**Kick-off: low flat-deck autonomous load carrier**

Our dealers equip small warehouses and workshops. They want a robot that carries boxes, racks or a dealer's own top module between stations, in fleets, among people. We plan 250 a year. The dealers install and service it.

**Work**
- Carry 150 kg. The load's centre may lie 150 mm off the middle sideways, 200 mm lengthways, and 250 mm above the deck.
- Run at 1.4 m/s on the level and climb 1 in 20 fully laden.
- Keep driving across dips and humps of 10 mm, and take 5 mm steps at full speed.
- Run five hours between charges, at a mean draw of 170 W from 48 V.

**Room**
- At most 900 mm long and 350 mm high. It must fit a 750 mm gap, counting anything that swings out.
- Turn round in a 1.2 m aisle.
- Weigh at most 110 kg empty, for the dealers' tail lifts.

**Safety and care**
- ISO 3691-4 applies. It must detect the 200 mm test piece for a lying person on every side, and stop within 1.5 m of detecting it, laden, from full speed on the level.
- Anyone on either side can stop it, and its state shows from all round.
- It works in dry halls, but spills on the deck must stay out of the electrics.
- One person can isolate it with the load on, and push it for half an hour with a flat battery.

**Interfaces**
- Existing docks: two sprung fingers, 34 mm apart, 53 mm above the floor, reaching 40 mm in under the nose; 48 V, 15 A.
- Existing top modules: four M8 screws on 260 mm across by 440 mm along; M12 plugs to IEC 61076-2-101 for 24 V at 4 A, a two-channel stop loop and Ethernet.

We have printing, machining, sheet metal, welding and assembly in house. Outside firms do castings, forgings, plastics moulding and forming, extrusion, gears, springs, rubber, circuit boards and finishing.

The designer's answer:

**What the floor and the load ask**

I allow 90 kg for the robot, so 240 kg rolls. At 2% rolling resistance that takes 240 × 9.81 × 0.02 = 47 N, and the 1 in 20 ramp adds 118 N: 165 N in all. With the load at its worst corner I estimate 1.1 kN on one castor and 700 N on one drive wheel.

**1. Two drive wheels amidships, steered by their difference**

A steered wheel at one end would swing the far end out in a 1.2 m aisle. Drive wheels on the middle line turn the body about its centre. Its corners sweep 2 × (√(245² + 355²) + 45) = 953 mm, and a castor swung outward makes that about 990 mm.

**2. Grip that grows with the load**

Six wheels on a rigid frame lose their drive wheels in a 10 mm dip. Sprung drive wheels would need about 390 N each to match the laden grip worked out below. Empty, that takes 780 N of the robot's 883 N off the castors.

So each drive wheel shares a rocker with a rear castor. The pivot lies 220 mm behind the axle and 85 mm ahead of the castor's swivel. A drive wheel then bears about 250 N empty and 390 N laden. A light 110 N spring holds the rocker's nose down. The rocker turns 2.9° one way and 3.05° the other, so the wheel moves at least 220 × sin 2.9° = 11 mm against the frame.

The rocker is 12 mm S355. The castor stands 47 mm beside it, and its wheels can trail 30 mm further out, so they twist its neck with up to 1.1 kN × 77 mm = 85 N m. That is about 70 MPa where the neck is 32 mm deep, before any impact.

The castors are 125 mm. Pushed slowly at a 5 mm step, such a wheel needs 0.43 of its load as thrust; an 80 mm wheel needs 0.55.

Each castor's leg runs out between its wheels to a 4 mm steel toe guard at either end. The guards hang 15 mm above the floor: a 10 mm hump takes 10 mm of that, and the rocker's tilt up to 66 × sin 3.05° = 3.5 mm.

**3. Both drives end to end between the wheels**

Side by side, two 84 mm motors need 168 mm, and only 120 mm is free between the trays for battery and electrics. In line they fit, with 22 mm between the screw heads on their ends.

- **Torque:** 1.25 N m × 12 × 0.94 = 14.1 N m at each wheel, or 376 N for the pair, against 165 N.
- **Grip:** 0.6 × 2 × 390 = 468 N laden.
- **Speed:** 2,400 / 12 = 200 rpm, which is 1.57 m/s on a 150 mm wheel.
- **Reducer:** rated 40 N m against a 30 N m peak.

Each wheel has its own shaft in two 6005 bearings, so the reducer's shaft carries torque only. The hub is dished, which puts the tread's centre 11 mm outside the outer bearing's.

**4. A frame that fits under the scan plane**

A lying person is 200 mm high, so the beam must run lower. One scanner in the nose is blind behind. Two in opposite corners, hung upside down and seeing 275° each, cover every side. They scan at 192 mm through a slot that is free from 182 to 208 mm. Both are aimed level.

The front castors' flanges reach up to 167 mm, which leaves 15 mm for the frame below the slot. A tube frame of 40 mm would close it. I use an 8 mm S355 plate with folded 3 mm trays welded beneath and an eight-sided bay above. A front castor's 1.1 kN acts up to 148 mm outside the tray, when it trails outward. Over a 150 mm strip that gives 102 MPa in 8 mm plate and 260 MPa in 5 mm, too much with impacts to come.

**5. A deck that carries and keeps water out**

Six 25 mm posts carry the deck. In 8 mm 6061 it weighs about 10 kg; steel of the same stiffness, 5.5 mm thick, would weigh 19 kg. Its M8 threads are closed nuts. A 4 mm foam gasket, squeezed to 3 mm, seals it round the bay. The deck's six screws stand inside that gasket, so each has an O-ring under its head; a plain head would let a spill down its hole to the electrics. Four wells hold the M12 sockets, coded so that no Ethernet plug fits the 24 V.

**6. Stopping, and moving it when dead**

Spring-applied brakes of 1 N m act through the reducers: 2 × 12 / 0.075 = 320 N, or 1.33 m/s² laden. A stop button stands in each side. The service panel at the rear carries the isolator, key, brake release and charge socket. The release feeds both brakes from a 0.8 Ah standby battery; they draw 18 W at 24 V, so it lasts about an hour.

**7. Covers for 250 robots a year**

Injection tools of this size don't suit 250 sets. Vacuum-formed ABS needs 3° of draft and rounded edges. One shell gives both halves of the lower band, and one tool gives both aprons. Each half draws off over its corner after five screws, with the scanners in place. A light band above the scan slot shows the robot's state on all four sides.

**Bought in**

Motor kits, reducers, brakes, encoders, bearings, castor wheels, a 48 V 21 Ah battery, scanners, camera, computer, router, safety controller, servo drives, contactors, converters, switches and sockets.

**Making**

- Frame sheet and plate: laser-cut, folded, welded, then powder coated with threads and seats masked.
- Rockers: laser-cut, with bores and holes machined in one set-up so that wheel and pivot stay parallel.
- Castor legs and toe guards: laser-cut and welded.
- Shafts, hubs and housings: turned. Pivot blocks and rear castor carriers: milled.
- Light band: sawn from an extruded polycarbonate channel, with printed corners.
- Tyres: thermoplastic polyurethane, moulded onto the finished hubs.

**Cables**

Leads from the front run in clips along the side walls. Motor leads cross to the frame in a level run that flexes with the rocker. The service panel's leads have loops, so it draws out 150 mm.

**Assembly**

1. Weld and coat the frame; fit front castors and deck posts.
2. Bench-test each motor with its brake and encoder, then build it into its rocker.
3. Lift in the rockers; turn the rear castors' legs back and screw the pivot blocks from below; fit the castor wheels.
4. Fit service panel, contacts, power panel, drives, computer and cables.
5. Fit camera, battery, light band, stops, scanners, aprons and skirts; level the scanners.
6. Fit top cover, gasket and deck, then the lower band.

The front castors and the pivot blocks unscrew from below. The battery lifts out once the deck's six screws and the strap's two are undone and the plugs pulled.

**Check against the brief**

- **Payload, 150 kg:** to be tested at the worst corner. I estimate that the nose lifts at 1.9 m/s² with the centre 220 mm aft and 300 mm up. Rated torque gives 1.6 m/s² and peak torque 3.3 if the tyres grip, so the controller holds starts to 1 m/s². Up a 1 in 20 ramp that acts like 1 + 9.81 / 20 = 1.5 m/s².
- **Speed and ramp:** met, 1.57 m/s and 376 N against 165 N.
- **Dips and humps of 10 mm:** the travel is enough, 11 mm or more. Grip is to be tested with one front castor in a dip, because the rigid frame stands on four points and then rests on three.
- **Steps of 5 mm at full speed:** to be tested. The rocker's neck, the two screws of each rear castor carrier and the plate's welds beside the front castors first need a fatigue sum that includes the impacts.
- **Five hours:** met with a new battery, 850 Wh of 1,008 Wh; once it has lost 16% of its capacity, it falls short. The service plan has the dealers measure it at each service and renew it before then.
- **Size:** met, 810 × 604 × 300 mm over the lamps and stop buttons. A castor's wheels, swung outward, stand up to 51 mm outside the body. There they could roll onto a foot, so each castor has toe guards that turn with it. These reach 103 mm from the swivel and clear the trays by 15 mm. With them the robot is up to 2 × (243 + 103) = 692 mm wide and 2 × (305 + 103) = 816 mm long. Whether a castor that swings round pushes a shoe aside is to be tested.
- **Aisle:** met, 0.99 m with a castor and its toe guards swung outward.
- **Mass:** met on the 90 kg estimate; piece weights may bring it to 98 kg.
- **ISO 3691-4 and the lying person:** not met yet. The beam is level, 192 mm high. With the front castors in a 10 mm dip, the far end of the flank rises 10 × 180 / 525 = 3.4 mm, which gives 192 + 3.4 = 195 mm there. Aimed 0.4° down toward its own end, the beam would start from 197 mm there and miss the test piece. On a 10 mm hump the nose rises 10 × 620 / 525 = 12 mm, and the beam 1.25 m ahead 10 × 1,870 / 525 = 36 mm, to 228 mm, so there it misses the test piece. Beside the nose it is then 192 + 12 = 204 mm high and misses it too. With the rear castors in a 10 mm dip the pivots sink 10 × 220 / 305 = 7.2 mm, which lifts the beam 1.25 m ahead by 7.2 × 1,345 / 525 = 18 mm, to 210 mm. The scanners hang 2 mm above the chassis plate and can't go lower, so the fields must reach further the way the robot drives, by the length of a hump or dip; how long that makes them, whether the robot may turn while it stands on a hump, and whether 192 mm is low enough ahead with the load aft, must be checked. Then detection is to be tested on every side. The beam also passes over an empty pallet; only the front has a camera for that, so the controller holds the robot to a crawl of 0.3 m/s in reverse.
- **Stop in 1.5 m:** to be tested. Braking takes 1.57² / (2 × 1.33) = 0.93 m and leaves 0.36 s to react. Down a 1 in 20 ramp the brakes give only 1.33 − 0.49 = 0.84 m/s², so the controller holds the robot to 1.2 m/s on ramps, which the dealer marks in its map. Braking then takes 1.2² / (2 × 0.84) = 0.86 m.
- **Stop buttons and visible state:** met, a button on each side and lights on all four sides.
- **Spills:** to be tested. The deck's screws, nuts and sockets are sealed, but the wells have no drain, so water stands on the sockets. Only their press fit seals the wells in the deck, and acetal creeps: before the test, each needs a seal under its rim and a drain led out of the bay.
- **Isolating and pushing:** isolating is met, from the rear panel, and the brakes stay released for about an hour. The push isn't shown: it takes 47 N on the level plus the drag of both drives, turned back through 12:1, which must be measured.
- **Dock and modules:** met, but for the modules' plugs. The pads lie 53 mm high, 34 mm apart and 23 mm behind the nose; the M8 threads lie on 260 × 440 mm. Seen from the front, the right-hand sockets, A-coded and rated 4 A, carry the 24 V and the stop loop; the left-hand ones, D-coded, carry Ethernet. The buyer must still say whether the existing plugs have these codes and pins. A blade fuse carries about three quarters of its rating for hours, so charging at a steady 15 A takes one of 15 / 0.75 = 20 A; a 15 A fuse would carry only 11 A. The dock's leads are 4 mm², which suits 20 A.

**Open points**

- Holding up release: the longer scan fields and the controller's limits on starts, ramps and reversing, which the model that follows doesn't have yet, and every change, check and test named above.

design.py (build123d, millimetres) builds the pieces and their assembly, and ends with product, the parts list, where each made piece names the folder of its shop programs. Part 1 of 4:

FILE: design.py
"""Low flat-deck autonomous load carrier: two drive wheels on rockers, four twin-wheel castors, 150 kg on a fixed deck."""

import math
from functools import cache

from build123d import *


# Envelope and deck. The lamps face -y.
LENGTH, WIDTH, HEIGHT, CORNER_R = 800, 580, 300, 45
DECK_T, DECK_SINK, DECK_NUT_SINK = 8, 18, 11.5
DECK_Z = HEIGHT - DECK_T
WELL_D, WELL_PITCH = 65, 300  # the four round wells
WELL_RIM_D, WELL_RIM_T, WELL_DEPTH, WELL_WALL = 69, 2, 28, 3  # each holds a payload socket
WELL_SEAT_D, WELL_BARB, WELL_BARB_Z, WELL_LEAD_IN = WELL_D + 0.2, 0.4, -DECK_T - 0.3, 0.4  # pressed in until the barb snaps under the deck
NOTCH_L, NOTCH_W, NOTCH_Y, NOTCH_R = 90, 40, 115, 10  # radio windows over the antennas
# Closed steel M8 nuts, through which nothing drips: on the centre line for load stops, and beside the corner posts for a top module
DECK_NUTS = [(0, y) for y in (-235, -90, 90, 235)] + [(x, y) for x in (-130, 130) for y in (-220, 220)]
DECK_GASKET_W, DECK_GASKET_T = 10, 4  # closed-cell foam all round the bay, squeezed by a quarter between top cover and deck

# The scan plane lies under the 200 mm of a lying person (ISO 3691-4), in a free slot between the lower band and the light band. Both scanners
# are level: aimed down toward its own end, a beam would pass over 200 mm at the far end of the flank when the front castors stand in a dip.
SCAN_Z, SCAN_BELOW, SCAN_ABOVE = 192, 10, 16

# Covers, vacuum formed
COVER_T, DRAFT, COVER_EDGE_R = 3, 3, 7
TOP_Z0, TOP_Z1 = 245, 289  # upper band
WAIST_Z0, WAIST_Z1 = 156, SCAN_Z - SCAN_BELOW  # lower band; the light band and the scanners lie between the two
WAIST_SEAM = 3  # its halves part under the two scanners
APRON_TOP_W, APRON_FOOT_W, APRON_Z, APRON_DEPTH, APRON_R = 270, 252, 66, 30, 14
SKIRT_TOP_W, SKIRT_FOOT_W, SKIRT_Z, SKIRT_DEPTH, SKIRT_R = 368, 340, 42, 22, 22  # over the drive wheels
APRON_SCREWS = [(x, z) for x in (-108, 108) for z in (84, 146)]
SERVICE_WINDOW, SWITCH_Z = (192, 56), 105  # in the rear apron

# Light band: a channel that hangs on the bay walls. Insets count from the outer face, heights from its floor
LENS_Z, LENS_FRONT, LENS_H, LENS_T = SCAN_Z + SCAN_ABOVE, 8, 35, 2
LENS_BACK, LENS_BACK_H, LENS_SCREW_Z, LENS_MITRE = 80, 47, 249.5, 25  # its ends are mitred to clear the scanners
CORNER_LENS, SCANNER_ROOM, LENS_SEAM = 83, 114, 1  # what the corner lens and the scanner take of each side
END_LENS_L, SIDE_LENS_L = (side - CORNER_LENS - LENS_SEAM - SCANNER_ROOM for side in (WIDTH, LENGTH))
LENS_SHIFT = (SCANNER_ROOM - CORNER_LENS - LENS_SEAM) / 2
END_LENS_SCREWS, SIDE_LENS_SCREWS = (-110, 0, 110), (-235, -80, 80, 235)  # from the middle of the wall
TONGUE, RIB_AT, RIB_L, RIB_H = (16, 58), 28, 40, 28  # of the corner lens
STRIP_Z, STRIP_W, STRIP_T, STRIP_PITCH = 18, 10, 2, 33  # LED strips

# Lamps; the rear pair repeats the front one
LAMP_X, LAMP_Z, LAMP_L, LAMP_H, LAMP_LENS_T = 70, 166, 84, 20, 3
LED_PITCH, LED_HOLE, LAMP_SCREW_PITCH, REFLECTOR_T = 19, 14, 70, 7
GASKET_T, GASKET_GAP = 1, 0.7  # foam under the lens keeps dust out and takes up the formed wall's waves
LAMP_BOARD, BOARD_T = (80, 18), 1.6

# Scanners hang upside down in two opposite corners
SCANNER_INSET, HOOD_D = 68, 86
SCANNER_W, SCANNER_BODY_H, SCANNER_BEAM = 100, 36, 79  # the beam leaves this far from its base
HOOD_H, HOOD_HOLE = 58, 94  # its cap dips between the halves of the lower band
SCANNER_Z = SCAN_Z + SCANNER_BEAM
LEVELLERS, LEVELLER_L, LEVELLER_GAP = [(-20, 16), (20, 16), (0, 66)], 20, 6  # three M5 studs set its height, pitch and roll
SCANNER_SCREWS = [(x, y) for x in (-30, 30) for y in (-25, 25)]

# Welded frame
SHEET, BEND_R = 3, 3
PLATE_W, PLATE_L, PLATE_T, PLATE_Z = 566, 730, 8, 167
PLATE_TOP = PLATE_Z + PLATE_T
PLATE_CUT_X, PLATE_CUT_Y, PLATE_CUT = 170, 272, 30  # the rear castors rise through its cut corners
HATCH, HATCH_Y = 216, 181  # square openings over the two trays
TRAY_W, TRAY_Y0, TRAY_Y1, TRAY_Z, TRAY_SEAM = 250, 60, 357, 30, 0.5
TRAY_L, TRAY_Y, TRAY_FLOOR = TRAY_Y1 - TRAY_Y0, (TRAY_Y0 + TRAY_Y1) / 2, TRAY_Z + SHEET
BAY_X, BAY_Y, BAY_CUT = 210, 320, 70  # the eight-sided bay stays out of both scan fields
BAY_H, BAY_FLANGE, BAY_SCREW = TOP_Z1 - COVER_T - PLATE_TOP, 26, 16
SIDE_SCREWS, END_SCREWS = (-190, 0, 190), (-80, 80)
WING_FLANGE, WING_TAPER = (56, 75), 20  # under a scanner's studs; its corners are cut back, so that battery and partition lift past it
BAY_WAY_Z, AIR_SLOT = 266, (40, 10)  # leads and air enter the bay high up, behind the upper band
SIDE_SLOTS, REAR_SLOTS = (-66, -18, 30, 78), (-96, -48, 0)
WELL_WALL_Y, WELL_WALL_Z, WELL_FLANGE, WELL_FLANGE_H = 153, 75, 44, 68
SKIRT_SCREW_Y, SKIRT_SCREW_PITCH, SKIRT_BRACKET_W = 120, 50, 62
END_EARS, SIDE_EARS, EAR_W, EAR_L, EAR_THREAD = (-135, 135), (-240, 0, 240), 16, 40, 9  # of the plate, tapped in their ends for the lower band
POST_D = 25
POSTS = [(x, y) for x in (-170, 170) for y in (-220, 0, 220)]

# Castors
CASTOR_X, CASTOR_D, CASTOR_W = 243, 125, 30
GUARD_D, GUARD_H, GUARD_T = 60, 5, 1  # the bright dished hubs
CASTOR_Y, TRAIL = 305, 30
LEG_T, LEG_W, AXLE_D, SLEEVE_L = 10, 34, 15, 34
TOE_AT, TOE_Z, TOE_GUARD = 62, 15, (74, 22, 4)  # from the axle, over the floor; one guard ahead of the wheels and one behind
KINGPIN_Z, KINGPIN_HEAD_D, KINGPIN_HEAD_H, KINGPIN_COLLAR_D = 127, 44, 5, 27
SWIVEL_Z, SWIVEL_H, SWIVEL_D, SWIVEL_SEAT, SWIVEL_THROAT = 129, 31, 58, 6, 41  # the bearing lies SWIVEL_SEAT above the mouth
SWIVEL_FLANGE_D, SWIVEL_FLANGE_T, SWIVEL_PCD, SWIVEL_PILOT = 82, 12, 70, 48  # of the front castors
CASTOR_CARRIER_W, CASTOR_CARRIER_NOSE, CASTOR_BOSS_D, CASTOR_CARRIER_PITCH, CASTOR_DOWEL_PITCH = 76, 120, 56, 52, 22  # of the rear castors

# Drives; a station is the distance from the robot's middle plane
TRACK, WHEEL_D, WHEEL_W, TYRE_T, WHEEL_WEB, WHEEL_PCD = 470, 150, 40, 7, 8, 48
AXLE_Z, WHEEL_AT = WHEEL_D / 2, (TRACK - WHEEL_W) / 2
ARM_AT, ARM_T, ARM_HEAD_R, ARM_END_R, ARM_BORE = 190, 12, 43, 22, 56
CARRIER_AT, CARRIER_L, CARRIER_NOSE_D, CARRIER_FLANGE_D, CARRIER_FLANGE_T = ARM_AT + ARM_T, 36, 60, 84, 10
WHEEL_BEARINGS_AT, SEAL = (197, 218), (30, 47, 7)
WHEEL_SHAFT_AT, WHEEL_FLANGE_D, WHEEL_FLANGE_T, KEYED_L, CAP_D, CAP_T = 194, 60, 8, 31, 20, 4
WEB_AT = WHEEL_AT + WHEEL_W - WHEEL_WEB
REDUCER_D, REDUCER_L, REDUCER_FLANGE_T, RATIO = 60, 60, 8, 12
REDUCER_PILOT, REDUCER_PCD, REDUCER_SHAFT, REDUCER_KEY_AT = 50, 70, 14, 210  # output face of a 60 mm frame
MOTOR_PILOT, MOTOR_PCD, MOTOR_THREAD, SUN_BORE = 30, 76, 9, 10  # its input flange; the motor comes off whole, by screws that lie outside
MOTOR_AT, MOTOR_D, MOTOR_L, MOTOR_FLOOR = ARM_AT - REDUCER_L, 84, 54, 8
STATOR_D, STATOR_BORE, STACK, END_WINDING, ROTOR_BORE, ROTOR_L, AIR_GAP = 70, 51, 18, 5, 40, 22, 0.6
STATOR_AT, MOTOR_CABLE_AT, SLEEVE_HOLE = MOTOR_AT - 19, 84, 10
SHIELD_AT, SHIELD_T, SHIELD_PCD, SPIGOT = MOTOR_AT - MOTOR_L, 8, 77, 3
WAVE_D, WAVE_BORE, WAVE_T, WAVE_H = 27.6, 23, 0.3, 1.4  # spring washer that preloads the motor's bearings with 40 N
BRAKE_AT, BRAKE_D, BRAKE_L, BRAKE_PCD, BRAKE_BORE = SHIELD_AT - SHIELD_T, 56, 29, 48, 8
ENCODER_AT, ENCODER_COVER_H, RING_D, RING_H = BRAKE_AT - BRAKE_L - SHEET, 22, 20.4, 18
READER_SCREWS, ENCODER_COVER_SCREWS = [(x, -27.7) for x in (-14, 14)], [(x, 16) for x in (-30, 30)]
SUN_KEY_AT, BRAKE_KEY_AT = MOTOR_AT + 12, BRAKE_AT - 5
MOTOR_TORQUE, MOTOR_RPM, REDUCER_EFFICIENCY = 1.25, 2400, 0.94

# Suspension. Each swing arm is a rocker with the drive wheel ahead of its pivot and the rear castor behind it. The frame stands on the
# front castors and the two pivots, which lie abreast of the rear deck posts: the rated load may have its centre anywhere between the posts, up
# to 300 mm over the deck. A drive wheel bears about 250 N empty and 390 N laden. The arm's nose has a spring and a rubber stop each way.
ARM_PIVOT, PIVOT_Z, ARM_NOSE = POSTS[-1][1], 139, -90
PIVOT_RISE, PIVOT_EYE_R = PIVOT_Z - AXLE_Z, 20
ARM_BELLY, ARM_TAIL_H = 25, 23  # pivot and tail lie over the castor's sweep
ARM_KNEE, ARM_CREST = 272, 86  # the castor twists the neck behind the pivot, which is as deep as its sweep and the chassis plate allow
TAIL_SLOT_L = 6  # the castor carrier's front dowel sits in a reamed hole, its rear one in a slot that takes up the scatter of their pitch
PIVOT_D, PIVOT_SPIGOT, BUSH_D, BUSH_L, BUSH_T, BUSH_FLANGE_D, COLLAR_D = 20, 20, 23, 16.5, 1.5, 30, 40
BLOCK_AT, BLOCK_W, BLOCK_TOP_W, END_PLAY, DOWEL_L = 234, 46, 82, 0.3, 16  # the block stands in line with both wheels
BLOCK_SCREWS, BLOCK_DOWELS = [(x, y) for x in (-15, 15) for y in (-33, 33)], [(0, -18), (0, 18)]
BLOCK_FILLET, SEAT_SLOT = 8.5, (22, 15)  # the seat swings 4 mm each way along its slot
SPRING_AT, SEAT_L, SEAT_T, SEAT_RECESS, SEAT_SCREW_PITCH, SEAT_THREAD = 168, 40, 16, 2, 26, 12
SPRING_D, SPRING_WIRE, SPRING_COILS, SPRING_FREE = 34, 2.8, 10, 135  # 2.1 N/mm, 110 N; empty, each castor still bears 85 N or more
PERCH_Z, PERCH_D, PERCH_FLANGE_D, PERCH_FLANGE_T, BUFFER_T, STOP_D, STOP_L = 103, 22, 36, 4, 5, 12, 60
STOP_WASHER = (24, 13, 2.5)  # ISO 7089 M12
DROOP_BUFFER_Z = PERCH_Z - STOP_L + STOP_WASHER[2]
SPRING_Z = AXLE_Z + SEAT_T / 2 - SEAT_RECESS
SPRING_L = PLATE_Z - PERCH_FLANGE_T - SPRING_Z
BUMP, DROOP = 3.05, 2.9  # degrees of the arm; the drive wheel moves 13 mm each way from the line between the castors

# Supply and electronics
BATTERY, STRAP_W, STRAP_SCREW_X = (210, 210, 180), 40, 140
PAD_L, PAD_T, PAD_SQUEEZE = 180, 8, 2.5  # foam under the strap
BATTERY_Z = TRAY_FLOOR + SHEET
STRAP_Z = BATTERY_Z + BATTERY[2] + PAD_T - PAD_SQUEEZE
PANEL, PANEL_Y, PANEL_T = (206, 194), 189, 5
PANEL_TOP = TRAY_FLOOR + PANEL_T
PANEL_STUDS = [(x, y) for x in (-95, 95) for y in (-89, 0)] + [(-16, 89)]
PARTITION, PARTITION_Y = (244, 240), 183
PARTITION_TOP = PLATE_TOP + SHEET
PARTITION_SCREWS = [(x, y) for x in (-115, 115) for y in (-110, 100)]
PARTITION_WAYS, THROAT = [(x, y) for x in (90, -90) for y in (95, 140)], 22  # open to the edge, so that it lifts off its cables
CONTROL_BOARD, CONTROL_BOARD_Y, BOARD_STANDOFF = (130, 90), 117, 10
CONTROL_BOARD_SCREWS = [(x, y) for x in (-60, 60) for y in (-40, 40)]
BOARD_PLUGS = {name: (18 * (k % 6) - 45, 38 if k > 5 else -38) for k, name in enumerate((
    "charge", "speaker", "front lamps", "drives", "battery", "front band", "rear band", "fan", "computer", "rear lamps", None, "supply")) if name}
LAMP_PLUG_X = 10
FAN, FAN_T, FAN_PITCH, FAN_Z = 80, 25, 71.5, 100
SPEAKER_PITCH, SPEAKER_CUT, SPEAKER_Z = 42, 48, 115
CAMERA, CAMERA_X, CAMERA_TILT, CAMERA_DROP, CAMERA_SCREW_PITCH = (60, 20, 20), 170, 20, 29, 30  # flush under the nose, looking up
CAMERA_PLATE_W, CAMERA_PLATE_Y, CAMERA_FOOT, CAMERA_FOOT_SCREWS = 44, -362, 24, [(-14, 14), (14, 14)]
SCANNER_CABLE_Z, BAND_CABLE_X = 243, 77
BUTTON_HOLE, SOCKET_HOLE = 22.3, 16.2
STOP_Y, STOP_REACH, STOP_FACE, STOP_LEG_W, STOP_SCREW_PITCH = 180, 53, (90, 38), 20, 114  # one stop in each side of the upper band
STOP_H, STOP_NOTCH, STOP_NOTCH_R = 39, (31, 92), 7  # the head stands 12 mm proud, with 26 mm for the fingers on both sides
SERVICE_PANEL, SERVICE_OPENING, SERVICE_SCREWS = (198, 70), (166, 50), [(x, y) for x in (-92, 92) for y in (-26, 26)]
ISOLATOR_X, KEY_X, RELEASE_X, SOCKET_X = 58, 6, -26, -68  # on the service panel, seen from behind
RELAY_SPOT, RELAY_PITCH = (-45, 54), 42  # of the charge socket, inside the same wall
CONTACT_X, CONTACT, CONTACT_Z = 17, (28, 16, 10), 53
CONTACT_BLOCK, CONTACT_POCKET, CONTACT_BLOCK_PITCH = (100, 24, 13), 3, 84
CONTACT_BOSS_D, CONTACT_PROUD, CONTACT_THREAD = 10, 0.1, 11  # the boss stands proud of the block's back, so that only metal is clamped
CONTACT_BOSS_L = CONTACT_BLOCK[2] - CONTACT_POCKET + CONTACT_PROUD
MOTOR_WAYS, NOSE_WAY = [(150, -45), (-150, -45)], (-95, -304)  # cable holes in the chassis plate
CAMERA_WAY, TAIL_WAY = (142, -290), (-138, 290)
CLIP_X, CLIP_YS = 192, (-180, -60)  # the cables from the front run along the side walls, clear of the battery
CLIP_D, CLIP_W, CLIP_T, CLIP_REACH, CLIP_END = 12, 10, 1.2, 14, 19
FOOT_T = 4  # mounting feet of the bought units
# Bought units: places (x, y, turn) and their screw holes
UNITS = {
    "Contactor": ([(-62, 122, 0), (-62, 168, 0), (-62, 220, 0)], [(-26, 0), (26, 0)]),
    "Fuse block": ([(-66, 266, 0)], [(-28, 0), (28, 0)]),
    "Converter 24 V": ([(44, 138, 0)], [(-42, 0), (42, 0)]),
    "Converter 12 V": ([(44, 216, 0)], [(-42, 0), (42, 0)]),
    "Brake resistor": ([(48, 270, 0)], [(-40, 0), (40, 0)]),
    "Precharge resistor": ([(-17, 140, 90)], [(-22, 0), (22, 0)]),
    "Return bar": ([(-17, 218, 90)], [(-38, 0), (38, 0)]),
    "Main fuse": ([(40, -48, 0)], [(-28, 0), (28, 0)]),
    "Servo drive": ([(72, 12, 0), (-72, 12, 0)], [(x, y) for x in (-56, 56) for y in (-22, 22)]),
    "Safety controller": ([(166, 116, 90)], [(-78, 0), (78, 0)]),
    "Router": ([(-166, 152, 90)], [(-46, 0), (46, 0)]),
    "Standby battery": ([(-66, -47, 0)], [(-61, 0), (61, 0)]),
    "Brake relay": ([(105, -48, 0)], [(-25, 0), (25, 0)]),
    "Computer": ([(0, 230, 0)], [(x, y) for x in (-92, 92) for y in (-35, 35)]),
}
ON_PANEL, ON_PLATE = list(UNITS)[:7], list(UNITS)[7:-1]

# Standard sizes
PITCH = {3: 0.5, 4: 0.7, 5: 0.8, 6: 1, 8: 1.25, 10: 1.5}
CLEAR = {3: 3.4, 4: 4.5, 5: 5.5, 6: 6.6, 8: 9}  # ISO 273, medium
CLINCH = {4: (5.4, 7.9, 2, 0.9), 8: (10.5, 12.7, 14, 1.4)}  # self-clinching nuts: hole, body, its height, shank
DECK_NUT_FLOOR = 2
CLAMP_WASHERS, CLAMP_WASHER_T = {8: (23, 8.4), 10: (28, 10.5)}, 4  # DIN 6340
TAP_DRILL = {3: 2.5, 4: 3.3, 5: 4.2, 6: 5, 8: 6.8, 10: 8.5}
BEARINGS = {6001: (12, 28, 8, 17.1), 3204: (20, 47, 20.6, 29), 6005: (25, 47, 12, 32)}  # bore, outside, width, inner ring
KEYS = {2: (8, 1.2, 1), 3: (10, 1.8, 1.4), 5: (20, 3, 2.3)}  # DIN 6885 by width: length, depth in the shaft and in the hub
CIRCLIPS = {20: (19, 2.6, 4), 25: (23.9, 3, 4.4)}  # DIN 471: groove, width, lug
CIRCLIP_T, CIRCLIP_SLOT = 1.2, 1.3
BORE_CLIP_GROOVE, BORE_CLIP_SLOT, BORE_CLIP_T = 49.5, 1.85, 1.75  # DIN 472, 47 mm
POST_THREAD, END_THREAD, STOP_THREAD = 18, 17, 19  # depths of the tapped holes in the ends of round pieces
TIGHT, SLIP = 0.01, 0.03  # bearing seats on shafts are k5; pilots have this play
EDGE_BREAK = 0.3  # chamfer on the cut edges of deck, chassis plate and swing arms, not drawn
HOUSING_TIGHT = 0.02  # the housings of the swivel and wheel bearings are N7; the motor's are H7
UP, DOWN = (Align.CENTER, Align.CENTER, Align.MIN), (Align.CENTER, Align.CENTER, Align.MAX)
SLOPE = math.tan(math.radians(DRAFT))


# Features that many pieces share


def level(z):
    return Plane.XY.offset(z)


def facing(origin, normal):
    """An upright face, seen from outside: x to the right, y up."""
    return Plane(origin, Vector(0, 0, 1).cross(Vector(normal)), normal)


def circle_of(pcd, count=4, start=45):
    return [(pcd / 2 * math.cos(a), pcd / 2 * math.sin(a)) for a in (math.radians(start + 360 * k / count) for k in range(count))]


def square_of(pitch):
    return [(x, y) for x in (-pitch / 2, pitch / 2) for y in (-pitch / 2, pitch / 2)]


def pair(pitch, y=0):
    return [(-pitch / 2, y), (pitch / 2, y)]


def unit_screws(names, y0=0):
    """Where the screws of these bought units go in, measured from y0."""
    spots = [(Pos(x, y - y0) * Rot(0, 0, turn) * Pos(*hole)).position for name in names for x, y, turn in UNITS[name][0] for hole in UNITS[name][1]]
    return [(spot.X, spot.Y) for spot in spots]


def holes(face, spots, d, depth):
    """Round holes that go into a face of the piece in hand."""
    with Locations(face), Locations(*spots):
        Cylinder(d / 2, depth, align=DOWN, mode=Mode.SUBTRACT)


def blind_holes(face, spots, d, depth):
    """Holes that end in the drill's point."""
    holes(face, spots, d, depth)
    with Locations(face.offset(-depth)), Locations(*spots):
        Cone(0, d / 2, d / 2 / math.tan(math.radians(59)), align=DOWN, mode=Mode.SUBTRACT)


def blind_threads(face, spots, size, depth):
    """Tapped holes, drilled three pitches deeper than their thread."""
    holes(face, spots, size, depth)
    blind_holes(face, spots, TAP_DRILL[size], depth + 3 * PITCH[size])


def windows(face, spots, width, height, radius, depth):
    with BuildSketch(face) as outline:
        with Locations(*spots):
            RectangleRounded(width, height, radius)
    extrude(outline.sketch, -depth, mode=Mode.SUBTRACT)


def keyway(z, shaft, width):
    """A closed DIN 6885 keyway on the +y side of a shaft along z."""
    length, depth, _ = KEYS[width]
    with BuildSketch(Plane((0, shaft / 2 - depth, z), (0, 0, 1), (0, 1, 0))) as outline:
        SlotOverall(length, width)
    extrude(outline.sketch, depth + 1, mode=Mode.SUBTRACT)


def hub_keyway(z, length, bore, width):
    with Locations((0, 0, z)):
        Box(width, bore / 2 + KEYS[width][2], length, align=(Align.CENTER, Align.MIN, Align.MIN), mode=Mode.SUBTRACT)


def circlip_groove(z, shaft):
    """A DIN 471 groove under the face z, against which the ring lies."""
    with BuildSketch(level(z - CIRCLIP_SLOT)) as outline:
        Circle(shaft)
        Circle(CIRCLIPS[shaft][0] / 2, mode=Mode.SUBTRACT)
    extrude(outline.sketch, CIRCLIP_SLOT, mode=Mode.SUBTRACT)


def half_section(outside, inside=(), edge=0.5):
    """The section of a round piece, from steps (diameter, from z, to z), with a lead-in on every outer corner."""
    with BuildSketch(Plane.XZ) as half:
        for steps, mode in ((outside, Mode.ADD), (inside, Mode.SUBTRACT)):
            for d, z0, z1 in steps:
                with Locations((0, z0)):
                    Rectangle(d / 2, z1 - z0, align=(Align.MIN, Align.MIN), mode=mode)
        if edge:
            solid_round = lambda v: sum(face.is_inside((v.X + a, v.Y + b, 0)) for face in half.faces() for a, b in square_of(0.02))
            chamfer([v for v in half.vertices() if v.X > 0.01 and solid_round(v) == 1], edge)
    return half.sketch


def fold(edge, width, leg, angle=90):
    """Adds a bend and its flat leg to the sheet in hand. The plane edge lies on the inside face where the bend starts, with x
    along the sheet and y the way it folds. Gives the same kind of plane where the flat leg starts."""
    centre = Vector(0, BEND_R)
    on_arc = lambda r, a: centre + Vector(0, -r).rotate(Axis.Z, a)
    way = Vector(leg, 0).rotate(Axis.Z, angle)
    inner, outer = on_arc(BEND_R, angle), on_arc(BEND_R + SHEET, angle)
    with BuildSketch(edge) as section:
        with BuildLine():
            for r in (BEND_R, BEND_R + SHEET):
                ThreePointArc(on_arc(r, 0), on_arc(r, angle / 2), on_arc(r, angle))
            Line((0, 0), (0, -SHEET))
            Polyline(inner, inner + way, outer + way, outer)
        make_face()
    extrude(section.sketch, width / 2, both=True)
    return Plane(edge.location * Pos(inner) * Rot(0, 0, angle))


def fold_edge(origin, along, toward):
    return Plane(origin, along, Vector(along).cross(Vector(toward)))


SETBACK = BEND_R + SHEET  # from the outer face of a square bend to where it starts


def bay_outline(grow, radius):
    """The bay's eight-sided plan, larger by grow all round."""
    x, y, cut = BAY_X + grow, BAY_Y + grow, BAY_CUT + grow * (2 - math.sqrt(2))
    with BuildSketch() as plan:
        Rectangle(2 * x, 2 * y)
        chamfer(plan.vertices(), cut)
        fillet(plan.vertices(), radius)
    return plan.sketch


# Places that several pieces share

SIDES = (1, -1)  # right, left
HALVES = [Location(), Rot(0, 0, 180)]  # the body repeats itself half a turn on
WELLS = square_of(WELL_PITCH)
CASTORS = [(x, y) for y in (-CASTOR_Y, CASTOR_Y) for x in (CASTOR_X, -CASTOR_X)]
CASTOR_SCREWS = [(x + a, y + b) for x, y in CASTORS[:2] for a, b in circle_of(SWIVEL_PCD)]
END_LENS = Pos(LENS_SHIFT, -LENGTH / 2, LENS_Z)
SIDE_LENS = Pos(WIDTH / 2, -LENS_SHIFT, LENS_Z) * Rot(0, 0, 90)
CORNER = Pos(WIDTH / 2 - CORNER_R, CORNER_R - LENGTH / 2, LENS_Z)
RIB = Rot(0, 0, 45) * Pos(0, RIB_AT)  # its face, from the corner's centre
in_plan = lambda place, spots: [tuple((half * place * Pos(*spot)).position)[:2] for half in HALVES for spot in spots]
on_waist = lambda side, z: Pos(0, (z - WAIST_Z0) * SLOPE - side / 2, z) * Rot(90 - DRAFT, 0, 0)  # the lower band's drafted face
WAIST_HALF_SCREWS = [Rot(0, 0, turn) * on_waist(side, PLATE_Z + PLATE_T / 2) * Pos(x, 0)
                     for turn, side, ears in ((0, LENGTH, END_EARS), (90, WIDTH, SIDE_EARS)) for x in ears]
WAIST_SCREWS = [half * place for half in HALVES for place in WAIST_HALF_SCREWS]
END_WALL, SIDE_WALL = Pos(0, -BAY_Y, PLATE_TOP), Pos(BAY_X, 0, PLATE_TOP) * Rot(0, 0, 90)
TOP_SCREWS = in_plan(END_WALL, [(x, BAY_SCREW) for x in END_SCREWS]) + in_plan(SIDE_WALL, [(x, BAY_SCREW) for x in SIDE_SCREWS])
WING = Pos(BAY_CUT / 2 - BAY_X, BAY_CUT / 2) * Rot(0, 0, -45)  # middle of the end wall's wing on the scanner's side
SCANNER_XY = (SCANNER_INSET - WIDTH / 2, SCANNER_INSET - LENGTH / 2)
SCANNER = Pos(*SCANNER_XY, SCANNER_Z) * Rot(0, 0, -45)
SCANNER_TO_WING = math.dist(SCANNER_XY, tuple((END_WALL * WING).position)[:2])
LAMP_FACE = on_waist(LENGTH, LAMP_Z)
LAMPS = [half * LAMP_FACE * Pos(x, 0) for half in HALVES for x in (-LAMP_X, LAMP_X)]
LEDS = [(k * LED_PITCH, 0) for k in (-1, 0, 1)]
WELL_WALL_MID = (WELL_WALL_Z + PLATE_Z) / 2


# Deck and covers


@cache
def make_deck():
    with BuildPart() as deck:
        with BuildSketch() as plan:
            RectangleRounded(WIDTH, LENGTH, CORNER_R)
            with Locations((WIDTH / 2, -NOTCH_Y), (-WIDTH / 2, NOTCH_Y)):
                RectangleRounded(2 * NOTCH_W, NOTCH_L, NOTCH_R, mode=Mode.SUBTRACT)
            fillet([v for v in plan.vertices() if abs(v.X) > WIDTH / 2 - 1 and abs(v.Y) < NOTCH_Y + NOTCH_L], NOTCH_R / 2)
        extrude(amount=DECK_T)
        chamfer(deck.edges().group_by(Axis.Z)[-1], 1)
        holes(level(DECK_T), WELLS, WELL_D, DECK_T)
        holes(level(DECK_T), WELLS, WELL_RIM_D + 0.4, WELL_RIM_T)
        chamfer(deck.edges().filter_by(GeomType.CIRCLE).filter_by(lambda e: abs(2 * e.radius - WELL_D) < 0.01).group_by(Axis.Z)[-1], WELL_LEAD_IN)
        with Locations(level(DECK_T)), Locations(*DECK_NUTS):
            CounterSinkHole(CLINCH[8][0] / 2, DECK_NUT_SINK / 2, counter_sink_angle=90)  # the lower edge stays sharp for the clinch nut
        with Locations(level(DECK_T)), Locations(*POSTS):
            CounterSinkHole(CLEAR[8] / 2, DECK_SINK / 2, counter_sink_angle=90)  # ISO 10642 M8
    return deck.part


@cache
def make_deck_well():
    with BuildPart() as well:
        revolve(half_section([(WELL_RIM_D, -WELL_RIM_T, 0), (WELL_SEAT_D, WELL_BARB_Z, -WELL_RIM_T), (WELL_D - 1, -WELL_DEPTH, WELL_BARB_Z)],
                             [(WELL_D - 2 * WELL_WALL, WELL_WALL - WELL_DEPTH, 0), (SOCKET_HOLE, -WELL_DEPTH, 0)], 0.4), Axis.Z)
        with BuildSketch(Plane.XZ), Locations((WELL_D / 2 - 0.5, WELL_BARB_Z)):
            Polygon((0, 0), (0, -4), (0.5 + WELL_BARB, -0.5), (0.5 + WELL_BARB, 0), align=None)
        revolve(axis=Axis.Z)
    return well.part


@cache
def make_deck_gasket():  # drawn at its free thickness
    with BuildPart() as gasket:
        extrude(bay_outline(0, 2 * DECK_GASKET_W), DECK_GASKET_T)
        extrude(bay_outline(-DECK_GASKET_W, DECK_GASKET_W), DECK_GASKET_T, mode=Mode.SUBTRACT)
    return gasket.part


def band(height, inset=0, past=0, edge=COVER_EDGE_R):
    """The drafted body of a band cover, or with inset the room in it, which may run past the rim."""
    with BuildPart() as body:
        for z in (-past, height - inset):
            with BuildSketch(level(z)):
                step = inset + z * SLOPE
                RectangleRounded(WIDTH - 2 * step, LENGTH - 2 * step, CORNER_R - step)
        loft(ruled=True)
        fillet(body.edges().group_by(Axis.Z)[-1], edge - inset)
    return body.part


TOP_WINDOW, WAIST_WINDOW = (2 - BAY_FLANGE, 20), (1.5, 6)  # how far each cover's opening lies off the bay walls, and its corners
STOP_NOTCHES = [(s * WIDTH / 2, s * STOP_Y) for s in SIDES]
SEAM_ENDS = [(SCANNER_XY[0] + s * SCANNER_INSET, SCANNER_XY[1] + s * SCANNER_INSET) for s in (-1, 1)]  # outside the corner, and inside the bay


@cache
def make_top_cover():
    height = TOP_Z1 - TOP_Z0
    with BuildPart() as cover:
        add(band(height))
        add(band(height, COVER_T, 1), mode=Mode.SUBTRACT)
        extrude(bay_outline(*TOP_WINDOW), height, mode=Mode.SUBTRACT)  # service opening
        windows(level(height), STOP_NOTCHES, 2 * STOP_NOTCH[0], STOP_NOTCH[1], STOP_NOTCH_R, height)
        holes(level(height), TOP_SCREWS, CLEAR[5], COVER_T)
    return cover.part


@cache
def make_waist_cover():
    """One of two like halves, an end and a side each. It is screwed from outside, and draws off over its corner with the scanners in place."""
    height = WAIST_Z1 - WAIST_Z0
    with BuildPart() as cover:
        add(band(height))
        add(band(height, COVER_T, 1), mode=Mode.SUBTRACT)
        extrude(bay_outline(*WAIST_WINDOW), height, mode=Mode.SUBTRACT)
        holes(level(height), in_plan(Location(), [SCANNER_XY]), HOOD_HOLE, COVER_T)
        with BuildSketch(), Locations(Vector(1, -1).normalized() * WAIST_SEAM / 2):
            Polygon(*SEAM_ENDS[::-1], (WIDTH, -LENGTH), *[(-x, -y) for x, y in SEAM_ENDS], align=None)
        extrude(amount=2 * height, both=True, mode=Mode.INTERSECT)
        for place in WAIST_HALF_SCREWS:
            holes(Plane(Pos(0, 0, -WAIST_Z0) * place).offset(1), [(0, 0)], CLEAR[5], COVER_T + 2)
        for lamp in LAMPS[:2]:
            face = Plane(Pos(0, 0, -WAIST_Z0) * lamp).offset(1)
            holes(face, LEDS, LED_HOLE, COVER_T + 2)
            holes(face, pair(LAMP_SCREW_PITCH), CLEAR[3], COVER_T + 2)
    return cover.part


APRON = (APRON_TOP_W, APRON_FOOT_W, WAIST_Z0 - APRON_Z, APRON_DEPTH, APRON_R)
SKIRT = (SKIRT_TOP_W, SKIRT_FOOT_W, WAIST_Z0 - SKIRT_Z, SKIRT_DEPTH, SKIRT_R)
PAN_SEAM, PAN_SCRAP = 0.6, 30  # gap under the waist; how far the formed pan runs on above its trim line
APRON_HOLES = [(x, z - WAIST_Z0) for x, z in APRON_SCREWS]
SKIRT_HOLES = [(x, WELL_WALL_MID - WAIST_Z0 + y) for x, _ in pair(2 * SKIRT_SCREW_Y) for y, _ in pair(SKIRT_SCREW_PITCH)]


def pan(sizes, inset=0, past=0):
    """The tapered, drafted body of an apron or skirt, face up at z = 0 and hanging from y = 0; with inset, the room in it."""
    top, foot, height, depth, radius = sizes
    taper = (top - foot) / 2 / height
    with BuildPart() as body:
        for z in (-depth - past, -inset):
            step = inset + (z + depth) * SLOPE
            corners = [(top / 2 + y * taper - step, y) for y in (step - height, PAN_SCRAP - step)]
            with BuildSketch(level(z)) as outline:
                Polygon(*corners, *[(-x, y) for x, y in corners[::-1]], align=None)
                fillet(outline.vertices(), radius - step)
        loft(ruled=True)
        fillet(body.edges().group_by(Axis.Z)[-1], COVER_EDGE_R - inset)
    return body.part


def pan_cover(sizes, screws):
    with BuildPart() as cover:
        add(pan(sizes))
        add(pan(sizes, COVER_T, 1), mode=Mode.SUBTRACT)
        split(bisect_by=Plane.XZ.offset(PAN_SEAM))
        holes(Plane.XY, screws, CLEAR[5], COVER_T)
    return cover.part


@cache
def make_front_apron():
    return pan_cover(APRON, APRON_HOLES)


@cache
def make_rear_apron():
    with BuildPart() as apron:
        add(make_front_apron())
        windows(Plane.XY, [(0, SWITCH_Z - WAIST_Z0)], *SERVICE_WINDOW, 14, COVER_T)
    return apron.part


@cache
def make_side_skirt():
    return pan_cover(SKIRT, SKIRT_HOLES)


LENS_SECTION = [(LENS_FRONT, 0), (LENS_BACK, 0), (LENS_BACK, LENS_BACK_H), (LENS_BACK - LENS_T, LENS_BACK_H), (LENS_BACK - LENS_T, LENS_T),
                (LENS_FRONT + LENS_T, LENS_T), (LENS_FRONT + LENS_T, LENS_H), (LENS_FRONT, LENS_H)]


def straight_lens(length, screws, end):
    """A length of the light band's extruded channel, with the scanner at its +x or -x end. The screws pass over its front wall."""
    with BuildPart() as lens:
        with BuildSketch(Plane.YZ):
            Polygon(*LENS_SECTION, align=None)
        extrude(amount=length / 2, both=True)
        split(bisect_by=facing((end * length / 2, 0, 0), Vector(-end, 0).rotate(Axis.Z, end * LENS_MITRE)))
        holes(facing((end * LENS_SHIFT, LENS_BACK - LENS_T, -LENS_Z), (0, -1, 0)), [(x, LENS_SCREW_Z) for x in screws], CLEAR[5], LENS_T)
    return lens.part


@cache
def make_end_lens():
    return straight_lens(END_LENS_L, END_LENS_SCREWS, -1)


@cache
def make_side_lens():
    return straight_lens(SIDE_LENS_L, SIDE_LENS_SCREWS, 1)


@cache
def make_corner_lens():
    """Takes the channel round the corner's centre, which is its origin."""
    reach = CORNER_LENS - CORNER_R
    with BuildPart() as lens:
        for inset, floor, mode in ((LENS_FRONT, 0, Mode.ADD), (LENS_FRONT + LENS_T, LENS_T, Mode.SUBTRACT)):
            with BuildSketch(level(floor)) as plan, Locations((-reach, reach)):
                Rectangle(CORNER_LENS - inset, CORNER_LENS - inset, align=(Align.MIN, Align.MAX))
                fillet(plan.vertices().sort_by(Axis((0, 0, 0), (1, -1, 0)))[-1], CORNER_R - inset)
            extrude(amount=LENS_H - floor, mode=mode)
        with BuildSketch(level(LENS_T)), Locations(Pos(-reach, 0), Pos(0, reach) * Rot(0, 0, 90)):
            Rectangle(*TONGUE)  # glued onto the floors of both channels
        extrude(amount=LENS_T)
        with Locations(RIB):
            Box(RIB_L, LENS_T, RIB_H, align=(Align.CENTER, Align.MIN, Align.MIN))  # carries an LED
    return lens.part


@cache
def make_lamp_lens():
    with BuildPart() as lens:
        with BuildSketch():
            SlotOverall(LAMP_L, LAMP_H)
        extrude(amount=LAMP_LENS_T)
        holes(level(LAMP_LENS_T), pair(LAMP_SCREW_PITCH), CLEAR[3], LAMP_LENS_T)
    return lens.part


@cache
def make_lamp_gasket():  # drawn at its free thickness
    with BuildPart() as gasket:
        with BuildSketch():
            SlotOverall(LAMP_L, LAMP_H)
            SlotCenterToCenter(2 * LED_PITCH, LED_HOLE, mode=Mode.SUBTRACT)
        extrude(amount=GASKET_T)
        holes(level(GASKET_T), pair(LAMP_SCREW_PITCH), CLEAR[3], GASKET_T)
    return gasket.part


@cache
def make_lamp_reflector():
    with BuildPart() as reflector:
        with BuildSketch():
            SlotOverall(*LAMP_BOARD)
        extrude(amount=REFLECTOR_T)
        with Locations(*LEDS):
            Cone(4.5, LED_HOLE / 2, REFLECTOR_T, align=UP, mode=Mode.SUBTRACT)
        holes(level(REFLECTOR_T), pair(LAMP_SCREW_PITCH), CLEAR[3], REFLECTOR_T)
    return reflector.part


def bare_board(size, screws):
    with BuildPart() as board:
        with BuildSketch():
            RectangleRounded(*size, 3)
        extrude(amount=BOARD_T)
        holes(level(BOARD_T), screws, 3.2, BOARD_T)
    return board.part


@cache
def make_lamp_board():
    return bare_board(LAMP_BOARD, pair(LAMP_SCREW_PITCH))


@cache
def make_control_board():
    return bare_board(CONTROL_BOARD, CONTROL_BOARD_SCREWS)


# Frame

GROMMETS = {  # hole, panel, bores (x, y, d); those in the bay's floor and walls close round their cables
    "Small grommet": (10, SHEET, [(0, 0, 4)]),
    "Band grommet": (16, SHEET, [(0, 0, 4)]),  # the lead's plug passes its hole
    "Wall grommet": (20, SHEET, [(3.5, 0, 6), (-3.5, 0, 6)]),
    "Drive grommet": (20, PLATE_T, [(4, 0, 7), (-3, -3, 4.5), (-3, 3, 4.5)]),
    "Nose grommet": (16, PLATE_T, [(0, 4, 4), (-3, -2, 4), (3, -2, 3)]),
    "Camera grommet": (20, PLATE_T, [(3, 0, 4.5), (-4, 0, 3.5)]),
    "Tail grommet": (12, PLATE_T, [(0, 0, 3.5)]),
    "Partition grommet": (30, SHEET, [(0, 0, 24)]),
}
BLOCKS = [(s * BLOCK_AT, ARM_PIVOT) for s in SIDES]
PERCHES = [(s * SPRING_AT, ARM_NOSE) for s in SIDES]
STRAP_SCREWS = pair(2 * STRAP_SCREW_X, -HATCH_Y)
CLIP_SCREWS = [(s * (CLIP_X - CLIP_REACH), y) for s in SIDES for y in CLIP_YS]
around = lambda centres, spots: [(x + a, y + b) for x, y in centres for a, b in spots]
CAMERA_PLATE_SCREWS = around([(CAMERA_X, CAMERA_PLATE_Y)], CAMERA_FOOT_SCREWS)


@cache
def make_chassis_plate():
    top = level(PLATE_T)
    with BuildPart() as plate:
        with BuildSketch() as plan:
            flank = [(PLATE_W / 2, -PLATE_L / 2), (PLATE_W / 2, PLATE_CUT_Y), (PLATE_CUT_X + PLATE_CUT, PLATE_CUT_Y),
                     (PLATE_CUT_X, PLATE_CUT_Y + PLATE_CUT), (PLATE_CUT_X, PLATE_L / 2)]
            Polygon(*flank, *[(-x, y) for x, y in flank[::-1]], align=None)
            fillet(plan.vertices(), 20)
            inset = COVER_T + (PLATE_TOP - WAIST_Z0) * SLOPE + EAR_L / 2
            with Locations(*in_plan(Location(), [(x, LENGTH / 2 - inset) for x in END_EARS])):
                RectangleRounded(EAR_W, EAR_L, 2)
            with Locations(*in_plan(Location(), [(WIDTH / 2 - inset, y) for y in SIDE_EARS])):
                RectangleRounded(EAR_L, EAR_W, 2)
        extrude(amount=PLATE_T)
        for place in WAIST_SCREWS:
            blind_threads(Plane(Pos(0, 0, -PLATE_Z) * place).offset(-COVER_T), [(0, 0)], 4, EAR_THREAD)
        windows(top, [(0, -HATCH_Y), (0, HATCH_Y)], HATCH, HATCH, 6, PLATE_T)
        holes(top, CASTORS[:2], SWIVEL_PILOT + 0.4, PLATE_T)
        holes(top, around(BLOCKS, BLOCK_DOWELS), 5, PLATE_T)  # reamed; the dowels keep both wheels parallel
        holes(top, POSTS + PERCHES, CLEAR[8], PLATE_T)
        holes(top, MOTOR_WAYS, GROMMETS["Drive grommet"][0], PLATE_T)
        for spot, grommet in ((NOSE_WAY, "Nose grommet"), (CAMERA_WAY, "Camera grommet"), (TAIL_WAY, "Tail grommet")):
            holes(top, [spot], GROMMETS[grommet][0], PLATE_T)
        holes(top, CLIP_SCREWS + CAMERA_PLATE_SCREWS + unit_screws(ON_PLATE) + around([(0, PARTITION_Y)], PARTITION_SCREWS), 4, PLATE_T)
        holes(top, STRAP_SCREWS + CASTOR_SCREWS + around(BLOCKS, BLOCK_SCREWS), 6, PLATE_T)
    return plate.part


TRAY_END = facing((0, TRAY_L / 2, -TRAY_Z), (0, 1, 0))  # the outer end wall; heights on it count from the floor
TRAY_BULKHEAD = facing((0, -TRAY_L / 2, -TRAY_Z), (0, -1, 0))


def tray():
    """A pan with four folded walls; +y is its outer end. The walls half lap at the corners, which are welded shut with their reliefs."""
    width, length, wall = TRAY_W - 2 * SETBACK, TRAY_L - 2 * SETBACK, PLATE_Z - TRAY_Z - SETBACK
    with BuildPart() as pan:
        Box(width, length, SHEET, align=UP)
        for s in SIDES:
            fold(fold_edge((s * width / 2, 0, SHEET), (s, 0, 0), (0, 0, 1)), length - 2, wall)
            fold(fold_edge((0, s * length / 2, SHEET), (0, s, 0), (0, 0, 1)), width - 2, wall)
            with Locations((s * (TRAY_W - SHEET) / 2, 0, SETBACK)):
                Box(SHEET, TRAY_L - 2 * (SHEET + TRAY_SEAM), wall, align=UP)
            with Locations((0, s * (TRAY_L - SHEET) / 2, SETBACK)):
                Box(TRAY_W - SHEET, SHEET, wall, align=UP)
        holes(TRAY_END, APRON_SCREWS, CLINCH[4][0], SHEET)
    return pan.part


@cache
def make_battery_tray():
    with BuildPart() as pan:
        add(tray())
        windows(TRAY_END, [(0, CONTACT_Z)], 66, 21, 6, SHEET)  # for the charging contacts' terminals
        holes(TRAY_END, pair(CONTACT_BLOCK_PITCH, CONTACT_Z), CLINCH[4][0], SHEET)
        holes(TRAY_END, [(0, SPEAKER_Z)], SPEAKER_CUT, SHEET)
        holes(TRAY_END, around([(0, SPEAKER_Z)], square_of(SPEAKER_PITCH)), 3, SHEET)
    return pan.part


@cache
def make_power_tray():
    with BuildPart() as pan:
        add(tray())
        windows(TRAY_END, [(0, SWITCH_Z)], *SERVICE_OPENING, 3, SHEET)  # a hand reaches the blade fuses through it
        holes(TRAY_END, around([(0, SWITCH_Z)], SERVICE_SCREWS), CLINCH[4][0], SHEET)
        holes(TRAY_END, around([RELAY_SPOT], pair(RELAY_PITCH)), 4, SHEET)
        for k, height in ((-2, 42), (-1, 66), (0, 74), (1, 66), (2, 42)):  # the fan blows on the motors through these slots
            windows(TRAY_BULKHEAD, [(13 * k, FAN_Z)], 9, height, 4, SHEET)
        holes(TRAY_BULKHEAD, around([(0, FAN_Z)], square_of(FAN_PITCH)), CLINCH[4][0], SHEET)
        holes(level(SHEET), around([(0, PANEL_Y - TRAY_Y)], PANEL_STUDS), 4, SHEET)
    return pan.part


@cache
def make_service_panel():
    with BuildPart() as panel:
        with BuildSketch():
            RectangleRounded(*SERVICE_PANEL, 4)
        extrude(amount=SHEET)
        holes(level(SHEET), [(x, 0) for x in (ISOLATOR_X, KEY_X, RELEASE_X)], BUTTON_HOLE, SHEET)
        holes(level(SHEET), [(SOCKET_X, 0)], SOCKET_HOLE, SHEET)
        holes(level(SHEET), SERVICE_SCREWS, CLEAR[4], SHEET)
    return panel.part


WALL_FACE = facing((0, 0, -PLATE_TOP), (0, -1, 0))  # a bay wall's outer face; heights on it count from the floor
END_LENS_NUTS, SIDE_LENS_NUTS = ([(x, LENS_SCREW_Z) for x in places] for places in (END_LENS_SCREWS, SIDE_LENS_SCREWS))
STOP_NUTS, STOP_WAY = around([(STOP_Y, BAY_WAY_Z)], pair(STOP_SCREW_PITCH)), (STOP_Y - 14, BAY_WAY_Z)
WING_TOP = SCANNER_Z - LEVELLER_GAP


def bay_wall(length, screws):
    """An upright wall with its outer face on y = 0, and a top flange for the cover."""
    with BuildPart() as wall:
        Box(length, SHEET, BAY_H - SETBACK, align=(Align.CENTER, Align.MIN, Align.MIN))
        fold(fold_edge((0, SHEET, BAY_H - SETBACK), (0, 0, 1), (0, 1, 0)), length - 2 * BAY_FLANGE, BAY_FLANGE - SETBACK)
        holes(level(BAY_H), [(x, BAY_SCREW) for x in screws], CLINCH[4][0], SHEET)
    return wall.part


@cache
def make_side_wall():
    with BuildPart() as wall:
        add(bay_wall(2 * (BAY_Y - BAY_CUT) - 2.9, SIDE_SCREWS))  # meets the wings in open corner seams
        holes(WALL_FACE, [(-NOTCH_Y, BAY_WAY_Z)], 6.6, SHEET)  # for the antenna
        holes(WALL_FACE, SIDE_LENS_NUTS + STOP_NUTS, CLINCH[4][0], SHEET)
        holes(WALL_FACE, [STOP_WAY], GROMMETS["Small grommet"][0], SHEET)
        windows(WALL_FACE, [(x, BAY_WAY_Z) for x in SIDE_SLOTS], *AIR_SLOT, 3, SHEET)
    return wall.part


@cache
def make_front_wall():
    """An end wall with two wings at 45 degrees; the left one has a flange for the scanner."""
    back = SETBACK * math.tan(math.radians(22.5))
    half, wing, height = BAY_X - BAY_CUT - back, BAY_CUT * math.sqrt(2) - back - 1, WING_TOP - PLATE_TOP - SETBACK
    with BuildPart() as wall:
        add(bay_wall(2 * half, END_SCREWS))
        for s, high in zip(SIDES, (BAY_H - SETBACK, height)):
            fold(fold_edge((s * half, SHEET, high / 2), (s, 0, 0), (0, 1, 0)), high, wing, 45)
        fold(Plane(WING * fold_edge((0, SHEET, height), (0, 0, 1), (0, 1, 0)).location), WING_FLANGE[0], WING_FLANGE[1] - SETBACK)
        tip = (WING * Pos(0, WING_FLANGE[1], height + SETBACK)).position
        chamfer(wall.edges().filter_by(Axis.Z).sort_by_distance(tip)[:2], WING_TAPER)
        holes(Plane(WING).offset(height + SETBACK), LEVELLERS, 5, SHEET)
        holes(Plane(WING * WALL_FACE.location), [(0, SCANNER_CABLE_Z)], GROMMETS["Wall grommet"][0], SHEET)
        holes(WALL_FACE, END_LENS_NUTS, CLINCH[4][0], SHEET)
        holes(WALL_FACE, [(BAND_CABLE_X, BAY_WAY_Z)], GROMMETS["Band grommet"][0], SHEET)
    return wall.part

@cache
def make_rear_wall():
    with BuildPart() as wall:
        add(make_front_wall())
        windows(WALL_FACE, [(x, BAY_WAY_Z) for x in REAR_SLOTS], *AIR_SLOT, 3, SHEET)  # air for the computer
    return wall.part


@cache
def make_stop_bracket():
    """A hat section, yellow behind the red head; z = 0 lies on the inside of its face."""
    half = STOP_FACE[0] / 2 - SETBACK
    with BuildPart() as bracket:
        Box(2 * half, STOP_FACE[1], SHEET, align=UP)
        for s in SIDES:
            fold(fold_edge((s * half, 0, 0), (s, 0, 0), (0, 0, -1)), STOP_LEG_W, STOP_REACH - 2 * SETBACK)
            fold(fold_edge((s * (half + SETBACK), 0, SHEET + SETBACK - STOP_REACH), (0, 0, -1), (s, 0, 0)), STOP_LEG_W, 17)
        holes(level(SHEET), [(0, 0)], BUTTON_HOLE, SHEET)
        holes(level(2 * SHEET - STOP_REACH), pair(STOP_SCREW_PITCH), CLEAR[4], SHEET)
    return bracket.part


SKIRT_AT, SKIRT_NUTS = WIDTH / 2 - COVER_T, pair(SKIRT_SCREW_PITCH, WELL_WALL_Y - SKIRT_SCREW_Y)


def skirt_wall(reach):
    """Hangs under the plate; x runs outward to the skirt at x = 0, where the flange folds to +z."""
    with BuildPart() as wall:
        with Locations((-SETBACK, 0)):
            Box(reach - SETBACK, PLATE_Z - WELL_WALL_Z, SHEET, align=(Align.MAX, Align.CENTER, Align.MIN))
        fold(fold_edge((-SETBACK, 0, SHEET), (1, 0, 0), (0, 0, 1)), WELL_FLANGE_H, WELL_FLANGE - SETBACK)
        holes(Plane.YZ, SKIRT_NUTS, CLINCH[4][0], SHEET)
    return wall.part


@cache
def make_well_wall():
    """Braces the plate against the front tray and carries the skirt's front end."""
    return skirt_wall(SKIRT_AT - TRAY_W / 2)


@cache
def make_skirt_bracket():
    """Carries the skirt's rear end, outside the swing arm."""
    return skirt_wall(SKIRT_BRACKET_W)


@cache
def make_deck_post():
    length = DECK_Z - PLATE_TOP
    with BuildPart() as post:
        revolve(half_section([(POST_D, 0, length)]), Axis.Z)
        for end in (level(length), -Plane.XY):
            blind_threads(end, [(0, 0)], 8, POST_THREAD)
    return post.part


SCANNER_STUDS = around([(0, SCANNER_TO_WING)], LEVELLERS)


@cache
def make_scanner_plate():
    with BuildPart() as plate:
        with BuildSketch() as outline:
            half, back = WING_FLANGE[0] / 2, SCANNER_TO_WING + WING_FLANGE[1]
            flank = [(40, -36), (40, 36), (half, back - WING_TAPER), (half - WING_TAPER, back)]
            Polygon(*flank, *[(-x, y) for x, y in flank[::-1]], align=None)
            fillet(outline.vertices(), 6)
        extrude(amount=SHEET)
        holes(level(SHEET), SCANNER_SCREWS + SCANNER_STUDS, CLEAR[5], SHEET)
    return plate.part


CAMERA_SEAT = Pos(0, 0, -SETBACK) * Rot(90 - CAMERA_TILT, 0, 0) * Pos(0, -CAMERA_DROP, SETBACK)  # on the camera plate's leg


@cache
def make_camera_plate():
    """Its foot lies under the chassis plate, at z = 0."""
    with BuildPart() as plate:
        Box(CAMERA_PLATE_W, CAMERA_FOOT, SHEET, align=(Align.CENTER, Align.MIN, Align.MAX))
        fold(fold_edge((0, 0, -SHEET), (0, -1, 0), (0, 0, -1)), CAMERA_PLATE_W, CAMERA_DROP + CAMERA[1] / 2, 90 - CAMERA_TILT)
        holes(Plane.XY, CAMERA_FOOT_SCREWS, CLEAR[4], SHEET)
        holes(Plane(CAMERA_SEAT), pair(CAMERA_SCREW_PITCH), CLEAR[3], SHEET)
    return plate.part


@cache
def make_battery_strap():
    """A hat section; z = 0 lies on the foam pad."""
    half, drop = BATTERY[0] / 2 - BEND_R + 2, STRAP_Z - PLATE_TOP
    with BuildPart() as strap:
        Box(2 * half, STRAP_W, SHEET, align=UP)
        for s in SIDES:
            fold(fold_edge((s * half, 0, 0), (s, 0, 0), (0, 0, -1)), STRAP_W, drop - BEND_R - SETBACK)
            fold(fold_edge((s * (half + SETBACK), 0, SETBACK - drop), (0, 0, -1), (s, 0, 0)), STRAP_W, STRAP_SCREW_X + 12 - half - SETBACK - BEND_R)
        holes(level(SHEET - drop), pair(2 * STRAP_SCREW_X), CLEAR[6], SHEET)
    return strap.part


@cache
def make_strap_pad():
    """Drawn at its free thickness; the strap squeezes it onto the battery."""
    with BuildPart() as pad:
        with BuildSketch():
            RectangleRounded(PAD_L, STRAP_W - 4, 4)
        extrude(amount=PAD_T)
    return pad.part


@cache
def make_battery_mat():
    with BuildPart() as mat:
        with BuildSketch():
            RectangleRounded(BATTERY[0], BATTERY[1], 10)
        extrude(amount=SHEET)
    return mat.part


@cache
def make_power_panel():
    with BuildPart() as panel:
        with BuildSketch():
            RectangleRounded(*PANEL, 6)
        extrude(amount=PANEL_T)
        holes(level(PANEL_T), PANEL_STUDS, CLEAR[4], PANEL_T)
        holes(level(PANEL_T), unit_screws(ON_PANEL, PANEL_Y), 4, PANEL_T)
    return panel.part


@cache
def make_partition():
    top = level(SHEET)
    with BuildPart() as partition:
        with BuildSketch():
            RectangleRounded(*PARTITION, 6)
        extrude(amount=SHEET)
        holes(top, PARTITION_SCREWS, CLEAR[4], SHEET)
        holes(top, around([(0, -PARTITION_Y)], PARTITION_WAYS), GROMMETS["Partition grommet"][0], SHEET)
        windows(top, [(math.copysign(PARTITION[0] / 2, x), y - PARTITION_Y) for x, y in PARTITION_WAYS], 50, THROAT, 1, SHEET)
        holes(top, unit_screws(["Computer"], PARTITION_Y), CLINCH[4][0], SHEET)
        holes(top, around([(0, CONTROL_BOARD_Y - PARTITION_Y)], CONTROL_BOARD_SCREWS), 3, SHEET)
        windows(top, [(14 * k, CONTROL_BOARD_Y - PARTITION_Y) for k in range(-3, 4)], 7, 56, 3, SHEET)  # the fan draws air from the bay
    return partition.part


@cache
def make_contact_block():
    length, height, thick = CONTACT_BLOCK
    with BuildPart() as block:
        with BuildSketch():
            RectangleRounded(length, height, 4)
        extrude(amount=thick)
        windows(level(thick), pair(2 * CONTACT_X), CONTACT[0] + 0.2, CONTACT[1] + 0.2, 3.6, CONTACT_POCKET)
        holes(level(thick), pair(2 * CONTACT_X), CONTACT_BOSS_D + 0.2, thick)
        holes(level(thick), pair(CONTACT_BLOCK_PITCH), CLEAR[4], thick)
    return block.part


@cache
def make_charging_contact():
    """Its boss reaches through the block to the cable's lug."""
    with BuildPart() as contact:
        with BuildSketch():
            RectangleRounded(*CONTACT[:2], 3.5)
        extrude(amount=CONTACT[2])
        chamfer(contact.edges().group_by(Axis.Z)[-1], 1)
        Cylinder(CONTACT_BOSS_D / 2, CONTACT_BOSS_L, align=DOWN)
        blind_threads(-level(-CONTACT_BOSS_L), [(0, 0)], 5, CONTACT_THREAD)
    return contact.part


# Castors


SWIVEL_BEARING_Z, SWIVEL_BORE = SWIVEL_Z + SWIVEL_SEAT, BEARINGS[3204][1] - HOUSING_TIGHT
SWIVEL_SHOULDER = SWIVEL_SEAT + BEARINGS[3204][2]


def swivel_bore(height):
    """The seat of a swivel bearing, which goes in from z = 0 up to a shoulder, with the DIN 472 groove under it."""
    with BuildSketch(Plane.XZ) as half:
        Polygon((0, 0), (SWIVEL_BORE / 2 + 0.5, 0), (SWIVEL_BORE / 2, 0.5), (SWIVEL_BORE / 2, SWIVEL_SHOULDER), (SWIVEL_THROAT / 2, SWIVEL_SHOULDER),
                (SWIVEL_THROAT / 2, height), (0, height), align=None)
        with Locations((0, SWIVEL_SEAT)):
            Rectangle(BORE_CLIP_GROOVE / 2, BORE_CLIP_SLOT, align=(Align.MIN, Align.MAX))
    revolve(half.sketch, Axis.Z, mode=Mode.SUBTRACT)


@cache
def make_swivel_housing():  # of a front castor
    flange = PLATE_Z - SWIVEL_Z
    with BuildPart() as housing:
        revolve(half_section([(SWIVEL_D, 0, flange), (SWIVEL_FLANGE_D, flange - SWIVEL_FLANGE_T, flange), (SWIVEL_PILOT, flange, flange + 4)]), Axis.Z)
        swivel_bore(flange + 4)
        holes(level(flange), circle_of(SWIVEL_PCD), CLEAR[6], SWIVEL_FLANGE_T)  # screwed from below, with the covers on
    return housing.part


CASTOR_CARRIER_FACE = facing((CARRIER_AT - CASTOR_X, 0, ARM_TAIL_H / 2), (-1, 0, 0))
